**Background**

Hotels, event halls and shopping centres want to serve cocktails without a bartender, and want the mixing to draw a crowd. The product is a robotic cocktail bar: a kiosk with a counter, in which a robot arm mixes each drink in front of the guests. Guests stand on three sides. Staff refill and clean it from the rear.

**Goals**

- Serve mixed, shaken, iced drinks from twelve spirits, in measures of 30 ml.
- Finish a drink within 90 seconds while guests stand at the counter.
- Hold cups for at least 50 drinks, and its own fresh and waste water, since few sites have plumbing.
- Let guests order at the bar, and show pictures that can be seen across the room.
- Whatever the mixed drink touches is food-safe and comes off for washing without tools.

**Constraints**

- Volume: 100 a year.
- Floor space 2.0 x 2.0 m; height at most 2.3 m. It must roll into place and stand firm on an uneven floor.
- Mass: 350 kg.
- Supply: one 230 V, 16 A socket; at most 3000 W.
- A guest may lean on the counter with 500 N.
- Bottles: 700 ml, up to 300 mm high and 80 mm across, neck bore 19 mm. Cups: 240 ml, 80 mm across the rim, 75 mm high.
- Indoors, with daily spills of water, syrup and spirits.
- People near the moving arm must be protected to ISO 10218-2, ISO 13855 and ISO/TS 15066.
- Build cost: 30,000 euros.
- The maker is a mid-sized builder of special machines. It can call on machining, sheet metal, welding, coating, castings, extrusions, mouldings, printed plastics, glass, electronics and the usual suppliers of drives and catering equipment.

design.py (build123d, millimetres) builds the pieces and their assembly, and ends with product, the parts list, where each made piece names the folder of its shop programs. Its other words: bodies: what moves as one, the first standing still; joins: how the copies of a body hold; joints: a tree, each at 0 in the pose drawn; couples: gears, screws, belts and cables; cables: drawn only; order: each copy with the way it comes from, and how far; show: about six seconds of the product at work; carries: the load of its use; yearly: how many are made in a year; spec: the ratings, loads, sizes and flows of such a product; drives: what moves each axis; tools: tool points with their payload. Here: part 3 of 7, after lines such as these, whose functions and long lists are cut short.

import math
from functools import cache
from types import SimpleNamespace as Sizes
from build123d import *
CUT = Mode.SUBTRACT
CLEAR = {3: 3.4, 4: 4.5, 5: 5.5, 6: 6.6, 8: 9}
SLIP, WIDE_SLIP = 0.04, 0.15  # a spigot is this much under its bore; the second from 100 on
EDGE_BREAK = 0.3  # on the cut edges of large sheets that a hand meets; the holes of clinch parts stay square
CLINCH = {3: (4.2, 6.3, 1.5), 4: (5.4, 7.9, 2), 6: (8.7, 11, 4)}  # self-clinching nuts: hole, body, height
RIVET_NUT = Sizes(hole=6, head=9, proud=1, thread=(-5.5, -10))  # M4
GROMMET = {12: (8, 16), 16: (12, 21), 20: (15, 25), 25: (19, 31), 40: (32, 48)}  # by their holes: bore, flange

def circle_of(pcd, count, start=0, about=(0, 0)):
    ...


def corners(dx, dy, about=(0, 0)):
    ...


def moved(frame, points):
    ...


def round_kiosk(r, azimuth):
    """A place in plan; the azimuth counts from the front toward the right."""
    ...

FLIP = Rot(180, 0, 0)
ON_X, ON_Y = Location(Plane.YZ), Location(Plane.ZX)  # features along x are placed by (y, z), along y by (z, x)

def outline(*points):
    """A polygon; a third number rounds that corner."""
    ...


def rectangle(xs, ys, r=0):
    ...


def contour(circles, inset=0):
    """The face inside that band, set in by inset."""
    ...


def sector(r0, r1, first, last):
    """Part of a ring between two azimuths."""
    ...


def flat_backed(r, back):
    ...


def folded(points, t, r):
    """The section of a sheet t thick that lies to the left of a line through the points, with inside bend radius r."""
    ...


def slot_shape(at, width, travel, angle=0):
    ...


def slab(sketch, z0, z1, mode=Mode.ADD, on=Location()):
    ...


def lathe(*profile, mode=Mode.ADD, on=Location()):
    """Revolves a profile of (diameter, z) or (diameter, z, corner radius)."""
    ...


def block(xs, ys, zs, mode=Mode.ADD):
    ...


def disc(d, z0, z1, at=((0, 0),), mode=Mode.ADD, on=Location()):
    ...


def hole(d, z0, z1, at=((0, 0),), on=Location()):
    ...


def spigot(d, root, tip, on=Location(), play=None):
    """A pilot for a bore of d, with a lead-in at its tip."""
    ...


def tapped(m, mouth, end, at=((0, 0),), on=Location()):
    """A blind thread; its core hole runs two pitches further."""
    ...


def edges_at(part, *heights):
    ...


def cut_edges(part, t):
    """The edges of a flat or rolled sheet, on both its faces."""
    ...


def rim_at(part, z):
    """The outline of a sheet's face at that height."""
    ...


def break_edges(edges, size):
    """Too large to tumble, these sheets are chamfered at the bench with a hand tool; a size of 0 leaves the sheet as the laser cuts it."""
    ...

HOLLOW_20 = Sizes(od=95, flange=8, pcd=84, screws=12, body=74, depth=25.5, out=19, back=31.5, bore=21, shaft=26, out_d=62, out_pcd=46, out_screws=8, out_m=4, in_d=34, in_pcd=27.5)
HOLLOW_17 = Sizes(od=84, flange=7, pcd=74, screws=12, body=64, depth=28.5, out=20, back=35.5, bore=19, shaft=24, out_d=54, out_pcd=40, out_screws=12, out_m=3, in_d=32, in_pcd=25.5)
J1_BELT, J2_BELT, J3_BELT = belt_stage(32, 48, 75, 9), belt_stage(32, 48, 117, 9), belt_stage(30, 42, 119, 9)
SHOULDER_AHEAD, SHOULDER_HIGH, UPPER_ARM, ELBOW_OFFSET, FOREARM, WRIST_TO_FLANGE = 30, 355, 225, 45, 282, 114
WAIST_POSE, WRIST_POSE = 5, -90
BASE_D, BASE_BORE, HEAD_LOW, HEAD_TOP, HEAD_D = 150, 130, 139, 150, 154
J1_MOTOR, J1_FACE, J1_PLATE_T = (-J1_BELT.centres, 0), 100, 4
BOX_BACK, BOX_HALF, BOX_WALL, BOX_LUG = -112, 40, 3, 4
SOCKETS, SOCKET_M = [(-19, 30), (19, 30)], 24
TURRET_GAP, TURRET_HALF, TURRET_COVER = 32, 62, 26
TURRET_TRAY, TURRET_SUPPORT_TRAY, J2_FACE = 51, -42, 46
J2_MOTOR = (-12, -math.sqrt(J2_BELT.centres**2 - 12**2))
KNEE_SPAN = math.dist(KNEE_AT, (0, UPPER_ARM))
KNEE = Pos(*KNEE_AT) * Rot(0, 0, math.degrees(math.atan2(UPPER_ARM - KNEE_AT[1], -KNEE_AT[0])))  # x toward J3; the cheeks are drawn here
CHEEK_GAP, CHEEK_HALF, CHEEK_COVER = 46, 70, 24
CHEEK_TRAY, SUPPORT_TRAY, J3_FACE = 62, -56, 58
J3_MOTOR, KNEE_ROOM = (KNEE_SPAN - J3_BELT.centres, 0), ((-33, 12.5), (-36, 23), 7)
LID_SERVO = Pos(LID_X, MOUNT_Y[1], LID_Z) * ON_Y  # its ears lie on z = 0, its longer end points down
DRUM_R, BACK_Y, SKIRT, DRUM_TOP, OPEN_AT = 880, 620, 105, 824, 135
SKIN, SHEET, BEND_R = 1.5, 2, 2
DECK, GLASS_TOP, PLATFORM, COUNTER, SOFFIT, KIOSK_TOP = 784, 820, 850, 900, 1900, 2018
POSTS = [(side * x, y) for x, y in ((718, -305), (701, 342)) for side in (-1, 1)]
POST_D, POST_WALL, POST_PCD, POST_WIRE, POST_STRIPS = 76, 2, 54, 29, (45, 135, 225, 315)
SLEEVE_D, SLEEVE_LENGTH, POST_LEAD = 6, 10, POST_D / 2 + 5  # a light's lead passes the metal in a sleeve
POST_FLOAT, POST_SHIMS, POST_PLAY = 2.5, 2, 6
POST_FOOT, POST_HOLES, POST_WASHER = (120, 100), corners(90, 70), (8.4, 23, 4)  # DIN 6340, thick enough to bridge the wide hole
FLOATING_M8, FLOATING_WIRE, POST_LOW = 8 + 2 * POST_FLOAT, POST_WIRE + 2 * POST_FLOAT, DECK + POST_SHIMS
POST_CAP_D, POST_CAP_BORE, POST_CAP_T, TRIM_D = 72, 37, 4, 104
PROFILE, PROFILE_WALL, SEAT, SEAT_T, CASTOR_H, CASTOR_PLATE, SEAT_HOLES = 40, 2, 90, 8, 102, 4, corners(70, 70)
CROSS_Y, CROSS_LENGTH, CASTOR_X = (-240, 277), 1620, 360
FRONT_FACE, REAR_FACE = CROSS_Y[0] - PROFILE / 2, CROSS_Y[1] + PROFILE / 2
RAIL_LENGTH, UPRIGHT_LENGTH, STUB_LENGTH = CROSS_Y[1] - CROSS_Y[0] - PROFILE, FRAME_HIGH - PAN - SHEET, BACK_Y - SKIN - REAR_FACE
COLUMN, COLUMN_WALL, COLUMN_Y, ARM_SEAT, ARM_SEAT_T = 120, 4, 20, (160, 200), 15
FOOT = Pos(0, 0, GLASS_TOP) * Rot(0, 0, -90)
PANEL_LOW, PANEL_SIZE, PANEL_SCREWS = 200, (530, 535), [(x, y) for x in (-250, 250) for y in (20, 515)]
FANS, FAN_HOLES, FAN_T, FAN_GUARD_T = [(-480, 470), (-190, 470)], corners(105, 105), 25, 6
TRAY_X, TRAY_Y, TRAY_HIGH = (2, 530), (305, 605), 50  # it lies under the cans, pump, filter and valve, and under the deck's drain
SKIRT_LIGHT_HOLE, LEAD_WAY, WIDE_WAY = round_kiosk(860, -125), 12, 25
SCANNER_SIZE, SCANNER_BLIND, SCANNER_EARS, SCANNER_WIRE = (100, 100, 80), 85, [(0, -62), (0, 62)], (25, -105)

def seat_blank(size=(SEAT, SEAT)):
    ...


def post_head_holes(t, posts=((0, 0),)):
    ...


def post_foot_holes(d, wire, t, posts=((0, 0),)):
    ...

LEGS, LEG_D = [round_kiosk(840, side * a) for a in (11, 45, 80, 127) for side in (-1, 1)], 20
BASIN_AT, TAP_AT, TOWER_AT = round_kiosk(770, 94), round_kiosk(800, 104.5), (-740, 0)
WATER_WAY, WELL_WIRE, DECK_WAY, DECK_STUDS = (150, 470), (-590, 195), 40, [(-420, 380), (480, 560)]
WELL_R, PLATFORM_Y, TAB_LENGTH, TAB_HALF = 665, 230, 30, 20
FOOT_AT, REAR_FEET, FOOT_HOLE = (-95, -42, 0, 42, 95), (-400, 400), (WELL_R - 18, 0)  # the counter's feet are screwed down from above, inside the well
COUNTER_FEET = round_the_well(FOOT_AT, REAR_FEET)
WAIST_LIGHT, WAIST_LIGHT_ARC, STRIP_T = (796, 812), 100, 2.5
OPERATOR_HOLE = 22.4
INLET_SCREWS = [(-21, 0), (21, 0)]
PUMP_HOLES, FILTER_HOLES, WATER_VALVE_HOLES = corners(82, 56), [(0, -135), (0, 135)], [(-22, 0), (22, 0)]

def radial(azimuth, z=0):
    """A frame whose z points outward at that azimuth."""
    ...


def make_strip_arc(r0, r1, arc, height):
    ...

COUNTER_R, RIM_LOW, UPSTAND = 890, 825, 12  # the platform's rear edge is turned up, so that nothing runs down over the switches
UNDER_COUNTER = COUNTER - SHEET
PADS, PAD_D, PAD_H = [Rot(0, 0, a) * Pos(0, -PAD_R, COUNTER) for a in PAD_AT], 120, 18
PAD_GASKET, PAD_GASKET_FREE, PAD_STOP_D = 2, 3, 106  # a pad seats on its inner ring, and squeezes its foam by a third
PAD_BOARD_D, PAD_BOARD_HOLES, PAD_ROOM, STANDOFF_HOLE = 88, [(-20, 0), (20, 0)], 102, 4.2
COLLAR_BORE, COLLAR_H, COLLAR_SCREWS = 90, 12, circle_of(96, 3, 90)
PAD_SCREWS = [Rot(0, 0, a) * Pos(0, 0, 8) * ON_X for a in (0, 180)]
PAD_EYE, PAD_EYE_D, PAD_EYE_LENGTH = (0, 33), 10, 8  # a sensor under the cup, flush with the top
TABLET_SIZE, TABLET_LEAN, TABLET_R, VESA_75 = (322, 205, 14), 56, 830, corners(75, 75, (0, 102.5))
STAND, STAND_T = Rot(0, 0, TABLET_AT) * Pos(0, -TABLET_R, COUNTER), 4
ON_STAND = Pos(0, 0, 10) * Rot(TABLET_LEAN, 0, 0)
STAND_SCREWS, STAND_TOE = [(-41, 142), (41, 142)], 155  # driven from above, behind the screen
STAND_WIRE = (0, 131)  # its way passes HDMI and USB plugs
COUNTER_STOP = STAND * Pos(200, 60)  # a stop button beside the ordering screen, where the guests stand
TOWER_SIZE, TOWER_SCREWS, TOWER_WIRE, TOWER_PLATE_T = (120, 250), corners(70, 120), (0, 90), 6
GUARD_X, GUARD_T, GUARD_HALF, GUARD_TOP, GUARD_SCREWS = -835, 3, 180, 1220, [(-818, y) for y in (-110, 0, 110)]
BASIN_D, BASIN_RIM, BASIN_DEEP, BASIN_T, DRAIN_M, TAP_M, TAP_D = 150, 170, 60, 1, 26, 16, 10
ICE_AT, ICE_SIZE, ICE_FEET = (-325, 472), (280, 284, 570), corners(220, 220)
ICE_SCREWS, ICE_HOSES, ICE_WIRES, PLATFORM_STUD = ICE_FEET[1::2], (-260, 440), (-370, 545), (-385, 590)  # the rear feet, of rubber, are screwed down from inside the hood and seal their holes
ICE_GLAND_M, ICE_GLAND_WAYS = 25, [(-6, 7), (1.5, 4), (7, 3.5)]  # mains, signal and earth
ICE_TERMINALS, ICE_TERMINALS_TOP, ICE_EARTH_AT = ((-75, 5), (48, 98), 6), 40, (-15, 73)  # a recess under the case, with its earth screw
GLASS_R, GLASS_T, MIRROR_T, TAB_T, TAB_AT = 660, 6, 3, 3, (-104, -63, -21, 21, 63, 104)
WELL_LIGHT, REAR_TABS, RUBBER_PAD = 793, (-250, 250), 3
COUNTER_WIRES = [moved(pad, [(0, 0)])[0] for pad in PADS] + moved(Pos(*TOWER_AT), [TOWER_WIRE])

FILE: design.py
def make_counter_top(edge=EDGE_BREAK):
    with BuildPart() as top:
        slab(sector(WELL_R, COUNTER_R, -OPEN_AT, OPEN_AT), 0, SHEET)
        break_edges(rim_at(top, SHEET), edge)
        hole(POST_D + 2 * POST_PLAY, 0, SHEET, POSTS)
        hole(BASIN_D + 1, 0, SHEET, [BASIN_AT])
        hole(TAP_M + 0.5, 0, SHEET, [TAP_AT])
        hole(CLEAR[3], 0, SHEET, [spot for pad in PADS for spot in moved(pad, COLLAR_SCREWS)])
        hole(CLEAR[4], 0, SHEET, moved(Pos(*TOWER_AT), TOWER_SCREWS))
        hole(CLINCH[6][0], 0, SHEET, moved(STAND, STAND_SCREWS))
        hole(CLINCH[4][0], 0, SHEET, GUARD_SCREWS)
        hole(STANDOFF_HOLE, 0, SHEET, [spot for pad in PADS for spot in moved(pad, PAD_BOARD_HOLES)])
        hole(LEAD_WAY, 0, SHEET, COUNTER_WIRES)
        hole(DECK_WAY, 0, SHEET, moved(STAND, [STAND_WIRE]))
        hole(OPERATOR_HOLE, 0, SHEET, moved(COUNTER_STOP, [(0, 0)]))
    return top.part


def make_counter_rim(edge=EDGE_BREAK):
    with BuildPart() as rim:
        slab(sector(COUNTER_R - SKIN, COUNTER_R, -OPEN_AT, OPEN_AT), 0, UNDER_COUNTER - RIM_LOW)
        break_edges(cut_edges(rim, SKIN), edge)
    return rim.part


def make_well_wall():
    return make_strip_arc(WELL_R, WELL_R + SKIN, OPEN_AT, UNDER_COUNTER - DECK)


@cache
def make_counter_end():
    inner, outer, step = WELL_R + SKIN + 0.1, COUNTER_R - SKIN - 0.1, DRUM_R - 8
    with BuildPart() as end:
        slab(outline((inner, DECK), (step, DECK), (step, RIM_LOW), (outer, RIM_LOW), (outer, UNDER_COUNTER), (inner, UNDER_COUNTER)), -SKIN / 2, SKIN / 2)
    return end.part


@cache
def make_counter_leg():
    with BuildPart() as leg:
        disc(LEG_D, 0, UNDER_COUNTER - DECK)
    return leg.part


def tab_outline(room=0):
    inner, half = WELL_R - TAB_LENGTH - room, TAB_HALF + room
    return outline((inner, -half, 5), (WELL_R - 0.4, -half), (WELL_R - 0.4, half), (inner, half, 5))


@cache
def make_glass_tab():
    with BuildPart() as tab:
        slab(tab_outline(), 0, TAB_T)
    return tab.part


@cache
def make_counter_foot():
    with BuildPart() as foot:
        slab(tab_outline(), 0, TAB_T)
        hole(CLEAR[6], 0, TAB_T, [FOOT_HOLE])
    return foot.part


def make_platform(edge=EDGE_BREAK):
    lip, fold = 615, PLATFORM_Y + SHEET + BEND_R + 0.5
    with BuildSketch() as top:
        add(flat_backed(DRUM_R, BACK_Y))
        add(sector(WELL_R - 0.1, DRUM_R + 9, -OPEN_AT - 0.01, OPEN_AT + 0.01), mode=CUT)
        add(rectangle((-DRUM_R, DRUM_R), (fold, BACK_Y)), mode=Mode.INTERSECT)
    with BuildPart() as platform:
        slab(top.sketch, -SHEET, 0)
        slab(folded([(fold + 9, 0), (PLATFORM_Y, 0), (PLATFORM_Y, DECK - PLATFORM)], SHEET, BEND_R), -lip, lip, on=ON_X)
        slab(folded([(BACK_Y + BEND_R, UPSTAND), (BACK_Y + BEND_R, 0), (BACK_Y - 9, 0)], SHEET, BEND_R), 6 - lip, lip - 6, on=ON_X)
        break_edges(edges_at(platform, UPSTAND), edge)
        hole(DECK_WAY, -SHEET, 0, [ICE_HOSES])
        hole(ICE_GLAND_M + 0.4, -SHEET, 0, [ICE_WIRES])
        hole(5, -SHEET, 0, [PLATFORM_STUD])
        hole(CLEAR[6], -SHEET, 0, moved(Pos(*ICE_AT), ICE_SCREWS))
    return platform.part


def make_pane(t):
    """The glass lies on rubber pads. Its slot is open to the rear: with the ordering screen off, it lifts and slides out to the front while the arm stays in place."""
    half = ARM_SEAT[0] / 2 + 2
    with BuildPart() as pane:
        slab(flat_backed(GLASS_R, PLATFORM_Y - 3), 0, t)
        slab(rectangle((-half, half), (COLUMN_Y - ARM_SEAT[1] / 2 - 2, BACK_Y), 12), 0, t, CUT)  # behind the arm
    return pane.part


def make_mirror():
    with BuildPart() as pane:
        add(make_pane(MIRROR_T))
        for foot in COUNTER_FEET:
            slab(tab_outline(2), 0, MIRROR_T, CUT, foot)
        hole(GROMMET[LEAD_WAY][1] + 4, 0, MIRROR_T, [WELL_WIRE])
    return pane.part


@cache
def make_serving_pad():
    with BuildPart() as pad:
        lathe((PAD_ROOM, -PAD_GASKET), (PAD_STOP_D, -PAD_GASKET), (PAD_STOP_D, 0), (PAD_D, 0), (PAD_D, PAD_H, 5), (0, PAD_H), (0, PAD_H - 6), (PAD_ROOM, PAD_H - 6, 1))
        for radius in PAD_SCREWS:
            hole(CLEAR[3], PAD_ROOM / 2 - 1, PAD_D, on=Pos(0, 0, -PAD_GASKET) * radius)
        hole(PAD_EYE_D, 0, PAD_H, [PAD_EYE])
    return pad.part


@cache
def make_pad_collar():
    with BuildPart() as collar:
        spigot(PAD_ROOM - WIDE_SLIP, 0, COLLAR_H)
        hole(COLLAR_BORE, 0, COLLAR_H)
        tapped(3, 0, 7.5, COLLAR_SCREWS)
        for radius in PAD_SCREWS:
            hole(3, COLLAR_BORE / 2 - 1, PAD_ROOM, on=radius)
    return collar.part


@cache
def make_pad_sensor():
    with BuildPart() as sensor:
        disc(PAD_EYE_D - 0.1, -PAD_EYE_LENGTH, 0)
    return sensor.part


@cache
def make_pad_gasket():
    with BuildPart() as gasket:
        disc(PAD_D, 0, PAD_GASKET_FREE)
        hole(PAD_STOP_D + 0.5, 0, PAD_GASKET_FREE)
    return gasket.part


@cache
def make_pad_board():
    with BuildPart() as board:
        disc(PAD_BOARD_D, 0, 1.6)
        hole(3.2, 0, 1.6, PAD_BOARD_HOLES)
        hole(8, 0, 1.6)
    return board.part


@cache
def make_clinch_standoff(length):
    with BuildPart() as standoff:
        disc(STANDOFF_HOLE, 0, length)
        hole(3, 0, length)
    return standoff.part


def make_cups(stacked=0):
    """One cup, or a stack that is so much higher."""
    with BuildPart() as cup:
        lathe((0, 0), (56, 0, 2), (76, 72), (80, 72), (80, 75 + stacked), (75, 75 + stacked), (74.4, 72), (55, 1), (0, 1))
    return cup.part


def picture_of(size, bezel, room=0):
    half, top = size[0] / 2 - bezel, size[1] - bezel
    return rectangle((-half - room, half + room), (max(bezel, top - 2 * half * 9 / 16) - room, top + room))  # a bar display's picture fills its case


def make_screen_case(size, bezel, vesa, m, room=1):
    """Its face is at z = 0, its lower edge on y = 0."""
    with BuildPart() as case:
        slab(rectangle((-size[0] / 2, size[0] / 2), (0, size[1]), 6), -size[2], 0)
        fillet(edges_at(case, -size[2]), 4)
        slab(picture_of(size, bezel, room), -1.5, 0, CUT)
        hole(m, -size[2], 1.75 * m - size[2], vesa)
    return case.part


def make_screen_face(size, bezel):
    with BuildPart() as face:
        slab(picture_of(size, bezel), -1.5, 0)
    return face.part


def make_tablet_stand():
    back = ON_STAND * Pos(0, 0, -TABLET_SIZE[2])
    top = (back * Pos(0, 160)).position
    heel = top.Y - top.Z / math.tan(math.radians(TABLET_LEAN))
    with BuildPart() as stand:
        slab(folded([(top.Y, top.Z), (heel, 0), (STAND_TOE, 0)], STAND_T, STAND_T), -55, 55, on=ON_X)
        hole(CLEAR[4], -STAND_T, 0, VESA_75, back)  # VESA 75
        slab(slot_shape([(STAND_WIRE[0], STAND_WIRE[1] + 20)], GROMMET[DECK_WAY][1] + 4, 40, 90), 0, STAND_T, CUT)
        hole(CLEAR[6], 0, STAND_T, STAND_SCREWS)
    return stand.part


def make_guard(edge=EDGE_BREAK):
    high = GUARD_TOP - COUNTER
    with BuildPart() as guard:
        slab(folded([(high, GUARD_X), (0, GUARD_X), (0, GUARD_X + 30)][::-1], GUARD_T, GUARD_T), -GUARD_HALF, GUARD_HALF, on=ON_Y)
        fillet(guard.edges().filter_by(Axis.X).group_by(Axis.Z)[-1], 20)
        break_edges(guard.faces().filter_by(Axis.Y).edges().filter_by(lambda e: e.length > 2 * GUARD_T), edge)
        hole(CLEAR[4], 0, GUARD_T, GUARD_SCREWS)
    return guard.part


def make_basin():
    """Its rim lies on z = 0."""
    with BuildPart() as basin:
        section = folded([(DRAIN_M / 2 + 0.25, -BASIN_DEEP), (BASIN_D / 2 - 6, -BASIN_DEEP), (BASIN_D / 2 - 2.5, 0), (BASIN_RIM / 2, 0)], BASIN_T, 4)
        revolve(Location(Plane.XZ) * section, Axis.Z)
    return basin.part


def make_bulkhead(m, head, bore, length):
    """A fitting that a nut holds in a sheet; its head lies on z = 0."""
    with BuildPart() as fitting:
        lathe((bore, -length), (m, -length), (m, 0), (m + 12, 0), (m + 10, head, 1), (bore, head))
    return fitting.part


TAP_RISE, TAP_BEND, TAP_DROP, TAP_IN, TAP_AIM = 225, 62, 20, 20, round_kiosk(735, 96.5)


def make_tap():
    with BuildPart() as tap:
        with BuildLine(Plane.XZ) as path:
            Line((0, -TAP_IN), (0, TAP_RISE))
            RadiusArc((0, TAP_RISE), (2 * TAP_BEND, TAP_RISE), TAP_BEND)
            Line((2 * TAP_BEND, TAP_RISE), (2 * TAP_BEND, TAP_RISE - TAP_DROP))
        with BuildSketch(Plane.XY.offset(-TAP_IN)):
            Circle(TAP_D / 2)
            Circle(TAP_D / 2 - 1, mode=CUT)
        sweep(path=path.line)
    return tap.part


def make_ice_maker():
    (a, b), high = (ICE_SIZE[0] / 2, ICE_SIZE[1] / 2), ICE_SIZE[2]
    with BuildPart() as case:
        slab(rectangle((-a, a), (-b, b), 14), 10, high + 10)
        fillet(edges_at(case, high + 10), 6)
        disc(30, 0, 10, ICE_FEET)
        hole(6, 0, 12, ICE_FEET)
        slab(rectangle(*ICE_TERMINALS), 10, ICE_TERMINALS_TOP, CUT)
        hole(4, ICE_TERMINALS_TOP, ICE_TERMINALS_TOP + 10, [ICE_EARTH_AT])
        slab(rectangle((50, 300), (-115, 115), 12), -b, 150 - b, CUT, ON_Y)  # alcove for the shaker
        disc(36, 275, 300, [(0, 38 - b)])
        hole(28, 275, 300, [(0, 38 - b)])
        disc(16, -b - 2, -b, [(330, 0)], on=ON_Y)
        for z in (28, 450):  # seams of the drip drawer and of the lid
            block((-a, a), (-b, 1 - b), (z, z + 2), CUT)
        slab(slot_shape([(16 * k, 75 - b) for k in range(-6, 7)], 6, 110, 90), 46, 50, CUT)  # drip grille
        slab(slot_shape([(345, 120)], 10, 80), -b - 6, -b, on=ON_Y)  # handle
        for k in range(8):  # condenser vents
            block((-100, 100), (b - 3, b), (60 + 16 * k, 68 + 16 * k), CUT)
    return case.part


# ---- cup tower, about its foot
TOWER_HIGH, TOWER_RETURN, SHELF = SOFFIT - COUNTER, 22, 300
TOWER_PANES = [(470, 50, 50), (890, 50, 50), (70, 90, 80)]  # height of the middle, height, width
TOWER_DOOR_SCREWS = [(side * 113, z) for z in (360, 660, 960) for side in (-1, 1)]
DROPPER_SCREWS, DROPPER_H = corners(84, 116), 45


def make_tower_shell():
    (a, b), back = (TOWER_SIZE[0] / 2, TOWER_SIZE[1] / 2), SKIN - TOWER_SIZE[0] / 2
    with BuildPart() as shell:
        slab(folded([(back, TOWER_RETURN - b), (back, -b), (a, -b), (a, b), (back, b), (back, b - TOWER_RETURN)], SKIN, BEND_R), 0, TOWER_HIGH)
        slab(rectangle((-60, 60), (60, 285), 10), 0, a, CUT, ON_X)  # the fork takes its cup here
        for z, high, wide in TOWER_PANES:
            slab(rectangle((z - high / 2, z + high / 2), (-wide / 2, wide / 2), 4), -b, 0, CUT, ON_Y)
        hole(CLINCH[3][0], -a, 0, TOWER_DOOR_SCREWS, ON_X)
    return shell.part


def make_tower_door(edge=EDGE_BREAK):
    with BuildPart() as door:
        slab(rectangle((2 - TOWER_SIZE[1] / 2, TOWER_SIZE[1] / 2 - 2), (2, TOWER_HIGH - 2), 3), 0, SKIN)
        break_edges(rim_at(door, 0) + rim_at(door, SKIN), edge)
        hole(CLEAR[3], 0, SKIN, TOWER_DOOR_SCREWS)
    return door.part


def tower_plate_blank():
    a, b = (size / 2 - SKIN - 0.2 for size in TOWER_SIZE)
    slab(rectangle((SKIN - a, a), (-b, b), 4), 0, TOWER_PLATE_T)


@cache
def make_tower_end():
    with BuildPart() as plate:
        tower_plate_blank()
        hole(4, 0, TOWER_PLATE_T, TOWER_SCREWS)
        hole(2 * GROMMET[LEAD_WAY][1], 0, TOWER_PLATE_T, [TOWER_WIRE])
    return plate.part


def make_tower_shelf():
    with BuildPart() as plate:
        tower_plate_blank()
        hole(86, 0, TOWER_PLATE_T)
        hole(LEAD_WAY, 0, TOWER_PLATE_T, [TOWER_WIRE])
        hole(4, 0, TOWER_PLATE_T, DROPPER_SCREWS)
    return plate.part


def make_tower_pane(high, wide):
    with BuildPart() as pane:
        slab(rectangle((-high / 2 - 8, high / 2 + 8), (-wide / 2 - 8, wide / 2 + 8), 4), 0, MIRROR_T)
    return pane.part


@cache
def make_level_pane():
    return make_tower_pane(*TOWER_PANES[0][1:])


def make_cup_pane():
    return make_tower_pane(*TOWER_PANES[2][1:])


def make_cup_dropper():
    with BuildPart() as dropper:
        slab(rectangle((-50, 50), (-66, 66), 6), 0, 4)
        disc(100, 0, DROPPER_H)
        block((-20, 20), (0, 74), (0, DROPPER_H))
        hole(82, 20, DROPPER_H)
        hole(77, 0, 20)
        hole(CLEAR[4], 0, 4, DROPPER_SCREWS)
    return dropper.part


# ---- posts and canopy
CANOPY_R, CANOPY_BACK, ROOF, ROOF_PILLARS = 900, 643, 2012, [(side * x, y) for x, y in ((330, -740), (340, 20), (780, 10), (420, 540)) for side in (-1, 1)]
CANOPY_ARC = math.degrees(math.acos(-CANOPY_BACK / CANOPY_R))
ATTIC, REAR_RIB_X, FRONT_RIB_LENGTH, HANGER_PLATE, HANGER_PLATE_T = SOFFIT + SHEET, 140, FRONT_FACE + CANOPY_R - SHEET - 0.3, (470, 700), 6
RIB, RIB_WALL = (PROFILE, 80), 3  # the front rib carries the stations, and runs on to the front cross rib
RING_LIGHT, RING_LIGHT_H = (846, 858), 6
HANGER_R, HANGER_AT = (510, 660), (-47, -31, -15, 15, 31, 47)
STATIONS = [Rot(0, 0, a - 90) * Pos(r, 0) for r in HANGER_R for a in HANGER_AT]  # x outward from a hanger
LIT_SIDES = [1 if a < 0 else -1 for _ in HANGER_R for a in HANGER_AT]  # each strip faces the middle
HANGER, HANGER_LOW, TIE_Z, TIE, VALVE_OUT = (25, 20), 1494, 1575, (3, 12), 58
HOLDER_Z, HOLDER_T, VALVE_D, LEVER_Z, VALVE_LIFT, BOTTLE_LOW, BOTTLE_H = 1528, 10, 44, 1428, 12, 1560, 300
LOADED, STAY_PARKED = (9, 11), 1786  # the stations that hold a bottle; the other stays are let down
# The display stands on the canopy, since the bottles would hide it underneath; its bracket is screwed through the roof into the two front pillars.
DISPLAY_SIZE, DISPLAY_LOW, VESA_BAR = (726, 224, 45), 2030, corners(200, 100, (0, 112))
DISPLAY = Pos(0, -810, DISPLAY_LOW) * Rot(90, 0, 0)
BRACKET_T, BRACKET_SCREWS, DISPLAY_WIRE, DISPLAY_PLUGS = 4, ROOF_PILLARS[:2], (190, -670), (190, 60)
LIGHT_BOX_AT, LIGHT_BOX_HOLES = (0, 530), [(-78, 0), (78, 0)]
RING_WIRE = (-300, CANOPY_BACK - CANOPY_R + sum(RING_LIGHT) / 2)


@cache
def make_post():
    with BuildPart() as post:
        disc(POST_D, 0, SOFFIT - POST_LOW - SEAT_T)
        hole(POST_D - 2 * POST_WALL, 0, SOFFIT - POST_LOW - SEAT_T)
    return post.part


@cache
def make_post_foot():
    with BuildPart() as foot:
        seat_blank(POST_FOOT)
        post_foot_holes(FLOATING_M8, FLOATING_WIRE, SEAT_T)
    return foot.part


@cache
def make_slotted_shims():
    with BuildPart() as pack:
        slab(rectangle((-15, 15), (-15, 15), 2), 0, POST_SHIMS)
        slab(slot_shape([(10, 0)], CLEAR[8], 20), 0, POST_SHIMS, CUT)
    return pack.part


@cache
def make_post_plug():
    with BuildPart() as plug:
        disc(POST_D - 2 * POST_WALL - 0.3, 0, SEAT_T)  # dressed to its tube before welding
        hole(8, 0, SEAT_T, circle_of(POST_PCD, 4))
        hole(FLOATING_WIRE, 0, SEAT_T)
    return plug.part


@cache
def make_post_cap():
    """One washer for the four screws in the canopy's wide holes."""
    with BuildPart() as cap:
        disc(POST_CAP_D, 0, POST_CAP_T)
        hole(CLEAR[8], 0, POST_CAP_T, circle_of(POST_PCD, 4))
        hole(POST_CAP_BORE, 0, POST_CAP_T)
    return cap.part


@cache
def make_post_trim():
    """It lies on the counter wherever its post has come to stand, and covers the play."""
    with BuildPart() as trim:
        disc(TRIM_D, 0, SKIN)
        hole(POST_D + 1, 0, SKIN)
    return trim.part


def hanger_leads(stations, sides):
    return [moved(station, [(0, side * (HANGER[1] + SLEEVE_D) / 2)])[0] for station, side in zip(stations, sides)]


def hanger_holes(t, stations, sides):
    hole(CLEAR[8], 0, t, [moved(station, [(0, 0)])[0] for station in stations])
    hole(SLEEVE_D, 0, t, hanger_leads(stations, sides))


def make_soffit(edge=EDGE_BREAK):
    with BuildPart() as soffit:
        slab(flat_backed(CANOPY_R - SHEET, CANOPY_BACK - SHEET), 0, SHEET)
        break_edges(rim_at(soffit, 0), edge)
        post_head_holes(SHEET, POSTS)
        hanger_holes(SHEET, STATIONS, LIT_SIDES)
        hole(CLEAR[4], 0, SHEET, moved(Pos(*TOWER_AT), TOWER_SCREWS))
        hole(SLEEVE_D, 0, SHEET, [RING_WIRE])
    return soffit.part


def make_fascia(edge=EDGE_BREAK):
    with BuildPart() as fascia:
        slab(sector(CANOPY_R - SHEET, CANOPY_R, -CANOPY_ARC, CANOPY_ARC), 0, KIOSK_TOP - SOFFIT)
        break_edges(cut_edges(fascia, SHEET), edge)
    return fascia.part


def make_rear_fascia(edge=EDGE_BREAK):
    half = round(math.sqrt((CANOPY_R - SHEET) ** 2 - (CANOPY_BACK - SHEET) ** 2) - 0.8, 1)
    with BuildPart() as fascia:
        block((-half, half), (0, KIOSK_TOP - SOFFIT), (0, SHEET))
        break_edges(cut_edges(fascia, SHEET), edge)
    return fascia.part


def make_roof():
    with BuildPart() as roof:
        slab(flat_backed(CANOPY_R - SHEET - 1, CANOPY_BACK - SHEET - 1), 0, SKIN)
        hole(CLEAR[5], 0, SKIN, ROOF_PILLARS)
        hole(DECK_WAY, 0, SKIN, [DISPLAY_WIRE])
    return roof.part


@cache
def make_roof_pillar():
    with BuildPart() as pillar:
        lathe((0, 0), (LEG_D - 1, 0), (LEG_D, 0.5), (LEG_D, ROOF - ATTIC), (0, ROOF - ATTIC))
        tapped(5, 0, 12.5)
    return pillar.part


def make_rib(length):
    with BuildPart() as tube:
        slab(rectangle(*[(-size / 2, size / 2) for size in RIB]), 0, length)
        slab(rectangle(*[(RIB_WALL - size / 2, size / 2 - RIB_WALL) for size in RIB]), 0, length, CUT)
    return tube.part


@cache
def make_cross_rib():
    return make_rib(CROSS_LENGTH)


def make_front_rib():
    return make_rib(FRONT_RIB_LENGTH)


def make_middle_rib():
    return make_rib(RAIL_LENGTH)


@cache
def make_rear_rib():
    return make_rib(CANOPY_BACK - SHEET - REAR_FACE)


@cache
def make_canopy_seat():
    with BuildPart() as plate:
        seat_blank()
        post_head_holes(SEAT_T)
    return plate.part


@cache
def make_hanger_plate():
    with BuildPart() as plate:
        slab(sector(*HANGER_PLATE, 0, 90), 0, HANGER_PLATE_T)
        block((PROFILE / 2, CANOPY_R), (-CANOPY_R, FRONT_FACE), (0, HANGER_PLATE_T), Mode.INTERSECT)
        hanger_holes(HANGER_PLATE_T, *zip(*[(station, side) for station, side in zip(STATIONS, LIT_SIDES) if side < 0]))
    return plate.part


def make_controller_pad():
    with BuildPart() as pad:
        slab(rectangle((PROFILE / 2 - REAR_RIB_X, REAR_RIB_X - PROFILE / 2), (440, 560), 4), 0, SEAT_T)
        hole(4, 0, SEAT_T, moved(Pos(*LIGHT_BOX_AT), LIGHT_BOX_HOLES))
    return pad.part


def make_display_bracket(edge=EDGE_BREAK):
    back = DISPLAY.position.Y + DISPLAY_SIZE[2]
    with BuildPart() as bracket:
        slab(folded([(back, 195), (back, 0), (back + 60, 0)], BRACKET_T, 4), -350, 350, on=ON_X)
        fillet(bracket.edges().filter_by(GeomType.LINE).filter_by(lambda e: e.length < BRACKET_T + 0.01), BRACKET_T)
        break_edges(bracket.faces().filter_by(Axis.X).edges().filter_by(lambda e: e.length > 2 * BRACKET_T), edge)
        hole(CLEAR[5], 0, BRACKET_T, BRACKET_SCREWS)
        hole(CLEAR[4], -DISPLAY_SIZE[2] - BRACKET_T, -DISPLAY_SIZE[2], VESA_BAR, Pos(0, 0, -ROOF - SKIN) * DISPLAY)  # VESA 200 x 100
        hole(DECK_WAY, -DISPLAY_SIZE[2] - BRACKET_T, -DISPLAY_SIZE[2], [DISPLAY_PLUGS], Pos(0, 0, -ROOF - SKIN) * DISPLAY)
    return bracket.part


def make_ring_light():
    with BuildPart() as ring:
        for r, mode in zip(RING_LIGHT[::-1], (Mode.ADD, CUT)):
            slab(flat_backed(r, CANOPY_BACK - CANOPY_R + r), -RING_LIGHT_H, 0, mode)
    return ring.part


@cache
def make_hanger():
    with BuildPart() as rod:
        block(*[(-size / 2, size / 2) for size in HANGER], (0, SOFFIT - HANGER_LOW))
        tapped(8, SOFFIT - HANGER_LOW, SOFFIT - HANGER_LOW - 20)
        hole(CLEAR[5], -HANGER[0], HANGER[0], [(0, HOLDER_Z - HANGER_LOW)], ON_X)
        tapped(4, -HANGER[0] / 2, 10 - HANGER[0] / 2, [(0, TIE_Z - HANGER_LOW)], ON_X)
    return rod.part


def make_tie(r, edge=0):
    """Drawn about the azimuth of the middle hanger."""
    face, step = r - HANGER[0] / 2, HANGER_AT[-1] - HANGER_AT[-2]
    with BuildPart() as tie:
        slab(sector(face - TIE[0], face, -step - 1.2, step + 1.2), -TIE[1] / 2, TIE[1] / 2)
        break_edges(cut_edges(tie, TIE[0]), edge)
        for a in (-step, 0, step):
            hole(CLEAR[4], face - 9, face + 1, on=radial(a))
    return tie.part


@cache
def make_inner_tie():
    return make_tie(HANGER_R[0])


@cache
def make_outer_tie(edge=EDGE_BREAK):
    return make_tie(HANGER_R[1], edge)


@cache
def make_valve_holder():
    """A keyhole: the valve's chamber passes its mouth, and the collar drops into the eye. It opens sideways, where a bottle has room between its neighbours."""
    face, half = HANGER[0] / 2, HANGER[1] / 2 + 0.2
    with BuildPart() as holder:
        slab(contour([(face - 2, -half - 4, 3), (face + 12, -half - 16, -9), (VALVE_OUT, 0, VALVE_D / 2 + 7), (face + 12, half + 16, -9), (face - 2, half + 4, 3)]), -HOLDER_T / 2, HOLDER_T / 2)
        hole(VALVE_D + 0.4, -HOLDER_T, HOLDER_T, [(VALVE_OUT, 0)])
        block((VALVE_OUT + 2 - VALVE_D / 2, VALVE_OUT + VALVE_D / 2 - 2), (0, 40), (-HOLDER_T, HOLDER_T), CUT)
        block((0, face), (-half, half), (-HOLDER_T, HOLDER_T), CUT)
        tapped(5, face, face + 12, on=ON_X)
    return holder.part


@cache
def make_bottle_stay():
    (a, b), wall = (size / 2 + 0.25 for size in HANGER), 9
    with BuildPart() as stay:
        slab(contour([(4 - a - wall, -b - 7, 4), (a + 4, -b - 7, 4), (VALVE_OUT, 0, 15), (a + 4, b + 7, 4), (4 - a - wall, b + 7, 4)]), 0, SEAT_T)
        block((-a, a), (-b, b), (0, SEAT_T), CUT)
        block((-6, 6), (-b - STRIP_T - 0.3, b + STRIP_T + 0.3), (0, SEAT_T), CUT)
        hole(4, -a - wall, -a, [(0, SEAT_T / 2)], ON_X)
    return stay.part


@cache
def make_thumb_screw(m, length, collar=0):
    neck = [(2 * m, 0), (2 * m, collar)] if collar else []
    with BuildPart() as screw:
        lathe((0, -length), (0.8 * m, -length), (m, 0.1 * m - length), (m, 0), *neck, (4 * m, collar), (4 * m, collar + m - 0.5, 0.5), (0, collar + m - 0.5))
    return screw.part


@cache
def make_rubber_pad():
    with BuildPart() as pad:
        lathe((0, -RUBBER_PAD), (20, -RUBBER_PAD, 1), (20, 0), (0, 0))
    return pad.part


COLLAR, INLET_SEAT = HOLDER_Z + HOLDER_T / 2 - LEVER_Z, 94
VALVE_NOSE = 9  # the plunger's nose, which slides into the inlet


@cache
def make_valve_body():
    """A measure of 30 ml; z = 0 is the underside of its lever."""
    mouth = BOTTLE_LOW - LEVER_Z
    with BuildPart() as body:
        lathe((12.2, 8 + VALVE_LIFT), (18, 8 + VALVE_LIFT), (25, 50), (35, 53, 2), (39, COLLAR - HOLDER_T), (VALVE_D, COLLAR - HOLDER_T + 1), (VALVE_D, COLLAR), (58, COLLAR), (58, COLLAR + 12, 3),
              (28, COLLAR + 16), (28, mouth), (19, mouth), (19, mouth + 18), (16, mouth + 22), (9, mouth + 22), (9, INLET_SEAT), (35, INLET_SEAT), (31, 57), (12.2, 57))
    return body.part


@cache
def make_valve_plunger():
    """Its nose shuts the inlet before its port opens to the chamber; lifted by 8 or more, it lets the measure out."""
    top = INLET_SEAT - VALVE_LIFT
    with BuildPart() as plunger:
        lathe((0, -8), (8, -8), (10, 0), (22, 0), (22, 8, 1), (12, 8), (12, 57), (18, 57), (18, 60), (6, 63), (6, top - 3), (14, top - 3), (14, top), (8.9, top), (8.9, top + VALVE_NOSE, 1), (0, top + VALVE_NOSE))
        slab(slot_shape([(0, 0)], 11, 79, 90), 0, 6)
        hole(6, -8, 53)
        hole(5, -9, 9, [(0, 50)], ON_X)
    return plunger.part


@cache
def make_bottle():
    with BuildPart() as bottle:
        lathe((19, 0), (28, 0, 2), (28, 70, 40), (80, 115, 30), (80, BOTTLE_H, 10), (0, BOTTLE_H), (0, BOTTLE_H - 6), (74, BOTTLE_H - 6, 7), (74, 116.5, 27), (19, 70, 44))
    return bottle.part


# ---- electrics and plumbing, each part standing on z = 0
PANEL = Location(Plane((-300, REAR_FACE + RIVET_NUT.proud + SHEET, PANEL_LOW), (-1, 0, 0), (0, 1, 0)))
DRIVE_ROW, LOW_ROW = 452, 82
DRIVES, DRIVE_SIZE = [(-205 + 44 * k, DRIVE_ROW) for k in range(6)], (34, 130, 80)
CARD_AT, CARD_SIZE, HOST_AT, HOST_SIZE = (130, DRIVE_ROW), (160, 110, 32), (85, LOW_ROW), (116, 116, 48)
SUPPLY_AT, SUPPLY_SIZE, SUPPLY_HOLES = (-125, LOW_ROW), (218, 105, 63), corners(150, 50)
# Two rails of switchgear and terminals lie over one another. The two rail supplies have a short one beside them, with 15 between them, 40 and more free above and 20 below.
RAILS, RAIL_LENGTHS = [(-83, 315), (-83, 205), (175, 262)], (350, 350, 170)
DIN_UNITS = Sizes(rcbo=(0, -232, 36, 86, 70), breaker=(0, -204, 18, 86, 70), contactor=(0, -133, 45, 86, 85), safety=(0, -41, 45, 100, 120), monitor=(0, 5, 45, 100, 120), earth=(0, 56, 54, 86, 48),
                  terminals=(1, -218, 64, 86, 48), lights=(1, -1, 108, 86, 60), chopper=(1, 72, 22.5, 86, 100),
                  supply24=(2, 127, 63, 125, 118), supply12=(2, 216, 85, 125, 133))  # rail, x of the first, width, height, depth from the plate
RELAY_AT, RELAY_SIZE, RELAY_HOLES, PANEL_STUD = (205, 90), (90, 120), corners(80, 110), (240, 400)
RELAY_CHANNELS, RELAY_SUPPLY, RELAY_IN, RELAY_TERMINAL_Y = [-27 + 18 * k for k in range(4)], -27, 15, 53
TANKS, TANK_SIZE = [(320 + side * 103, sum(TRAY_Y) / 2) for side in (-1, 1)], (190, 280, 360)
LEVELS, LEAK_AT, SUMP_PROBE_AT = (75, 300), (70, 560), (700, 150)  # the fresh can is near empty, the waste can near full
CAN_NECK, CAN_THREAD, CAP_HOSES, CAP_STEM = (0, TANK_SIZE[1] / 2 - 60, TANK_SIZE[2] + 25), (60, 6, 18), [(10, 0), (-6, 15)], (-11, -7)  # DIN 61; hoses of 20 and 9.5


def ear_holes(size):
    return [(0, side * (size[1] / 2 + 7)) for side in (-1, 1)]


def rail_holes(length):
    return [(k * (length / 2 - 40), 0) for k in (-1, 0, 1)]


RAIL_HOLES = [spot for at, length in zip(RAILS, RAIL_LENGTHS) for spot in moved(Pos(*at), rail_holes(length))]
UNIT_HOLES = [spot for at, size in [*[(at, DRIVE_SIZE) for at in DRIVES], (CARD_AT, CARD_SIZE), (HOST_AT, HOST_SIZE)] for spot in moved(Pos(*at), ear_holes(size))]
PANEL_NUTS = UNIT_HOLES + RAIL_HOLES


def make_electrical_plate():
    with BuildPart() as plate:
        slab(rectangle((-PANEL_SIZE[0] / 2, PANEL_SIZE[0] / 2), (0, PANEL_SIZE[1]), 4), -SHEET, 0)
        hole(CLEAR[4], -SHEET, 0, PANEL_SCREWS + moved(Pos(*SUPPLY_AT), SUPPLY_HOLES))
        hole(CLINCH[4][0], -SHEET, 0, PANEL_NUTS)
        hole(STANDOFF_HOLE, -SHEET, 0, moved(Pos(*RELAY_AT), RELAY_HOLES))
        hole(5, -SHEET, 0, [PANEL_STUD])
    return plate.part


@cache
def make_cased_unit(size):
    """A case on a base with two ears, with cooling ribs and a row of keyed sockets."""
    a, b = size[0] / 2, size[1] / 2
    with BuildPart() as case:
        block((-a, a), (-b - 14, b + 14), (0, 2))
        slab(rectangle((-a, a), (-b, b), 2), 0, size[2])
        hole(CLEAR[4], 0, 2, ear_holes(size))
        for z in range(8, size[2] - 6, 8):
            block((a - 4, a), (-b, b), (z, z + 4), CUT)
        for y in (-0.6 * b, 0, 0.6 * b):
            block((-7, 5), (y - 12, y + 12), (size[2], size[2] + 8))
    return case.part


def make_drive_supply():
    (a, b), high = (SUPPLY_SIZE[0] / 2, SUPPLY_SIZE[1] / 2), SUPPLY_SIZE[2]
    with BuildPart() as case:
        block((-a, a), (-b, b), (0, high))
        block((a - 17, a), (8 - b, b - 8), (20, high), CUT)
        hole(56, high - 2, high, [(-60, 0)])
        hole(4, 0, 4.5, SUPPLY_HOLES)
    return case.part


@cache
def make_din_rail(length):
    with BuildPart() as rail:  # EN 60715, 35 x 7.5
        slab(folded([(-17.5, 6.5), (-13.5, 6.5), (-13.5, 0), (13.5, 0), (13.5, 6.5), (17.5, 6.5)], 1, 0.8), -length / 2, length / 2, on=ON_X)
        hole(CLEAR[4], 0, 1, rail_holes(length))
    return rail.part


@cache
def make_din_unit(kind):
    *_, width, height, depth = getattr(DIN_UNITS, kind)
    half, nose, ledge = height / 2, height / 2 - 20.5, depth - 22
    with BuildPart() as unit:
        slab(outline((-half, 4.5), (half, 4.5), (half, ledge), (nose, ledge), (nose, depth), (-nose, depth), (-nose, ledge), (-half, ledge)), -width / 2, width / 2, on=ON_X)
        block((-width, width), (-17.5, 17.5), (6.5, 7.5), CUT)
        block((-width, width), (-15, 15), (0, 7.5), CUT)
    return unit.part

def make_relay_board():
    with BuildPart() as board:
        slab(rectangle(*[(-size / 2, size / 2) for size in RELAY_SIZE], 2), 0, 1.6)
        hole(3.2, 0, 1.6, RELAY_HOLES)
    return board.part


@cache
def make_stud(m, length):
    with BuildPart() as stud:
        lathe((0, 0), (m, 0), (m, length - 0.6), (m - 1.2, length), (0, length))
    return stud.part


@cache
def make_fan_frame():
    with BuildPart() as frame:
        slab(rectangle((-60, 60), (-60, 60), 6), 0, FAN_T)
        hole(115.6, 0, FAN_T)
        hole(4.3, 0, FAN_T, FAN_HOLES)
        disc(42, FAN_T - 3.4, FAN_T)
        for turn in (0, 90):
            slab(slot_shape([(0, 0)], 4.4, 113, turn), FAN_T - 3.4, FAN_T)
    return frame.part


@cache
def make_fan_guard():
    with BuildPart() as guard:
        slab(rectangle((-60, 60), (-60, 60), 6), 0, FAN_GUARD_T)
        for d in range(114, 30, -16):
            lathe((d - 12, 0), (d, 0), (d, FAN_GUARD_T), (d - 12, FAN_GUARD_T), mode=CUT)
        for turn in (45, 135):
            slab(slot_shape([(0, 0)], 3, 116, turn), 0, FAN_GUARD_T)
        hole(4.3, 0, FAN_GUARD_T, FAN_HOLES)
    return guard.part


@cache
def make_fan_rotor():
    with BuildPart() as rotor:
        disc(42, 1, FAN_T - 3.8)
        with Locations(*[Rot(0, 0, 360 * k / 7) * Pos(36, 0, 11) * Rot(40, 0, 0) for k in range(7)]):
            Box(38, 26, 1.5)
    return rotor.part


@cache
def make_operator_body():
    """The collar of a 22 mm panel operator."""
    with BuildPart() as body:
        lathe((0, -13), (22, -13), (22, 0), (29.5, 0), (29.5, 11, 1.2), (18.3, 11), (18.3, 5), (0, 5))
    return body.part


@cache
def make_operator_contacts():
    with BuildPart() as contacts:
        slab(rectangle((-15, 15), (-15, 15), 2), -19, -13)
        block((-10, 10), (-19, 19), (-47, -19))
    return contacts.part


def make_reset_head():
    with BuildPart() as head:
        lathe((0, 8), (18, 8), (18, 12, 1), (0, 12))
    return head.part


@cache
def make_stop_head():
    with BuildPart() as head:
        lathe((0, 10), (18, 10), (18, 20), (40, 20, 1.5), (40, 39, 9), (0, 39))
    return head.part


def make_switch_knob():
    with BuildPart() as knob:
        lathe((0, 5), (18, 5), (18, 11.3), (29, 11.3), (29, 16, 1), (0, 16))
        slab(slot_shape([(0, 0)], 8, 26, 90), 16, 28)
    return knob.part


def make_mains_inlet():
    with BuildPart() as inlet:
        slab(rectangle((-26, 26), (-15, 15), 5), 0, 3)
        slab(rectangle((-16, 16), (-12, 12), 2), -26, 0)
        slab(rectangle((-14.5, 14.5), (-10.5, 10.5), 3), -17, 3, CUT)
        for x, y in ((-6.5, -4), (6.5, -4), (0, 4)):
            block((x - 2.5, x + 2.5), (y - 1, y + 1), (-36, -2))
        hole(CLEAR[3], 0, 3, INLET_SCREWS)
    return inlet.part


@cache
def make_cable_bush():
    """It lines seat, sheet and the post's end; an HDMI plug passes its bore."""
    shank, bore, grip = POST_WIRE - 0.3, POST_WIRE - 3, 2 * SEAT_T + SHEET + POST_SHIMS
    with BuildPart() as bush:
        lathe((bore, -1.5, 0.5), (POST_WIRE + 3, -1.5), (POST_WIRE + 3, 0), (shank, 0), (shank, SEAT_T - 1), (shank - 0.7, SEAT_T - 0.5), (shank - 0.7, grip), (bore, grip, 0.5))
    return bush.part


@cache
def make_lead_sleeve():
    """Soft tube, squeezed into its hole."""
    with BuildPart() as sleeve:
        disc(SLEEVE_D + 0.4, 0, SLEEVE_LENGTH)
        hole(SLEEVE_D / 2 + 0.2, 0, SLEEVE_LENGTH)
    return sleeve.part


@cache
def make_grommet(d, t=SHEET):
    """The quick-fit kind: its tapered lip is pushed through from one side."""
    bore, flange = GROMMET[d]
    with BuildPart() as grommet:
        lathe((bore, -t - 2), (d - 1, -t - 2), (d + 2, -t), (d, -t), (d, 0), (flange, 0), (flange, 2, 1), (bore, 2))
    return grommet.part


def make_split_grommet(ways):
    """It opens for the plugs, and closes tight round each lead: what is spilled on the counter stays out of the drum."""
    with BuildPart() as grommet:
        add(make_grommet(DECK_WAY))
        disc(GROMMET[DECK_WAY][0], -SHEET, 2)
        for d, at in ways:
            hole(d, -SHEET, 2, [at])
    return grommet.part


def make_light_box():
    with BuildPart() as case:
        slab(rectangle((-86, 86), (-12, 12), 3), 0, 2)
        slab(rectangle((-70, 70), (-28, 28), 3), 0, 50)
        hole(CLEAR[4], 0, 2, LIGHT_BOX_HOLES)
    return case.part


@cache
def make_scanner():
    """It hangs under the floor pan, and looks out under the skirt; the spine behind its window, on the side of its lead, is its blind sector."""
    (a, b), high = (SCANNER_SIZE[0] / 2, SCANNER_SIZE[1] / 2), SCANNER_SIZE[2]
    with BuildPart() as sensor:
        slab(rectangle((-12, 12), (-b - 20, b + 20), 4), 0, 3)
        slab(rectangle((-a, a), (-b, b), 10), 0, high - 30)
        lathe((0, high - 30), (72, high - 30), (88, high - 3), (88, high, 2), (0, high))
        slab(sector(30, b - 2, -SCANNER_BLIND / 2, SCANNER_BLIND / 2), high - 30, high)
        hole(CLEAR[4], 0, 3, SCANNER_EARS)
    return sensor.part


@cache
def make_level_switch(level):
    """A can's screw cap, with ways for two hoses, and a float on a stem that reaches down to the level."""
    (d, _, length), reach = CAN_THREAD, CAN_NECK[2] - level
    with BuildPart() as switch:
        lathe((0, 0), (d, 0), (d, -length), (d + 6, -length), (d + 6, 3, 1), (0, 3))
        disc(8, -reach - 14, 0, [CAP_STEM])
        disc(18, -reach - 10, 10 - reach, [CAP_STEM])
        for size, at in zip((21, 10), CAP_HOSES):
            hole(size, 0, 3, [at])
    return switch.part


@cache
def make_leak_probe():
    with BuildPart() as probe:
        slab(rectangle((-12, 12), (-18, 18), 4), 0, 10)
        block((-12, 12), (-8, 8), (0, 2), CUT)
    return probe.part


def make_pump():
    with BuildPart() as pump:
        slab(rectangle((-49, 49), (-36, 36), 6), 0, 4)
        block((-22, 22), (-36, 36), (0, 14))
        disc(60, -70, 40, [(38, 0)], on=ON_Y)
        slab(rectangle((6, 70), (-32, 32), 10), 40, 85, on=ON_Y)
        disc(12, -52, 52, [(66, 38)], on=ON_X)
        hole(7, -52, 52, [(66, 38)], ON_X)
        hole(CLEAR[4], 0, 4, PUMP_HOLES)
    return pump.part


def make_filter():
    with BuildPart() as cartridge:
        block((-10, 10), (-143, 143), (0, 4))
        lathe((0, -125), (12, -125), (12, -110), (60, -110, 8), (60, 110, 8), (12, 110), (12, 125), (0, 125), on=Pos(0, 0, 33) * ON_Y)
        hole(7, -125, 125, [(33, 0)], ON_Y)
        hole(CLEAR[4], 0, 4, FILTER_HOLES)
    return cartridge.part


def make_water_valve():
    with BuildPart() as valve:
        block((-29, 29), (-10, 10), (0, 4))
        block((-13, 13), (-16, 16), (0, 28))
        disc(12, -36, 36, [(16, 0)], on=ON_Y)
        hole(7, -36, 36, [(16, 0)], ON_Y)
        slab(rectangle((-14, 14), (-14, 14), 4), 28, 62)
        hole(CLEAR[4], 0, 4, WATER_VALVE_HOLES)
    return valve.part


@cache
def make_tank():
    high = TANK_SIZE[2]
    with BuildPart() as tank:
        with Locations((0, 0, high / 2)):
            Box(*TANK_SIZE)
        fillet(tank.edges(), 22)
        offset(amount=-2, mode=CUT)
        disc(CAN_THREAD[0], high - 2, CAN_NECK[2], [CAN_NECK[:2]])
        hole(48, high - 4, CAN_NECK[2], [CAN_NECK[:2]])
        slab(folded([(-90, high - 1), (-90, high + 28), (20, high + 28), (20, high - 1)], 10, 6), -12, 12, on=ON_X)
    return tank.part
# ================================================================ where the arm's parts stand
WAIST = FOOT * Rot(0, 0, WAIST_POSE)
SHOULDER = WAIST * Pos(SHOULDER_AHEAD, 0, SHOULDER_HIGH) * Rot(90, 0, 0)
CHEEKS, AT_ELBOW = SHOULDER * KNEE, SHOULDER * Pos(0, UPPER_ARM)
AT_WRIST = AT_ELBOW * Pos(FOREARM, ELBOW_OFFSET)
WRIST = AT_WRIST * Rot(0, 0, WRIST_POSE)
GRIP = WRIST * Pos(WRIST_TO_FLANGE, 0) * Rot(-90, 0, 0)
FLANGE, SERVO = GRIP * ON_X, GRIP * LID_SERVO
BOX_FACE = [FOOT * ON_X * Pos(y, z, BOX_BACK) * FLIP for y, z in SOCKETS]


def drive_train(reducer, output, motor, input_end, stage, flanged=True):
    """Frames of a joint's reducer, output flange, motor, pulleys and belt; the motor's face is given."""
    wheel = reducer * Pos(0, 0, -input_end) * FLIP
    middle = wheel * Pos(0, 0, stage.on_wheel if flanged else stage.on_hub)
    x, y, z = (middle.inverse() * motor).position
    hub = motor * Pos(0, 0, (motor.inverse() * middle).position.Z - stage.on_hub)
    return Sizes(reducer=reducer, output=output, motor=motor, wheel=wheel, hub=hub, belt=middle * Rot(0, 0, math.degrees(math.atan2(y, x))))


J1 = drive_train(FOOT * Pos(0, 0, HEAD_TOP), WAIST * Pos(0, 0, HEAD_TOP), FOOT * Pos(*J1_MOTOR, J1_FACE), HOLLOW_20.back, J1_BELT)
J2 = drive_train(*[SHOULDER * Pos(0, 0, TURRET_GAP) * FLIP] * 2, SHOULDER * Pos(*J2_MOTOR, J2_FACE), HOLLOW_20.back, J2_BELT)
J3 = drive_train(CHEEKS * Pos(KNEE_SPAN, 0, CHEEK_GAP) * FLIP, AT_ELBOW * Pos(0, 0, CHEEK_GAP) * FLIP, CHEEKS * Pos(*J3_MOTOR, J3_FACE), HOLLOW_17.back, J3_BELT)
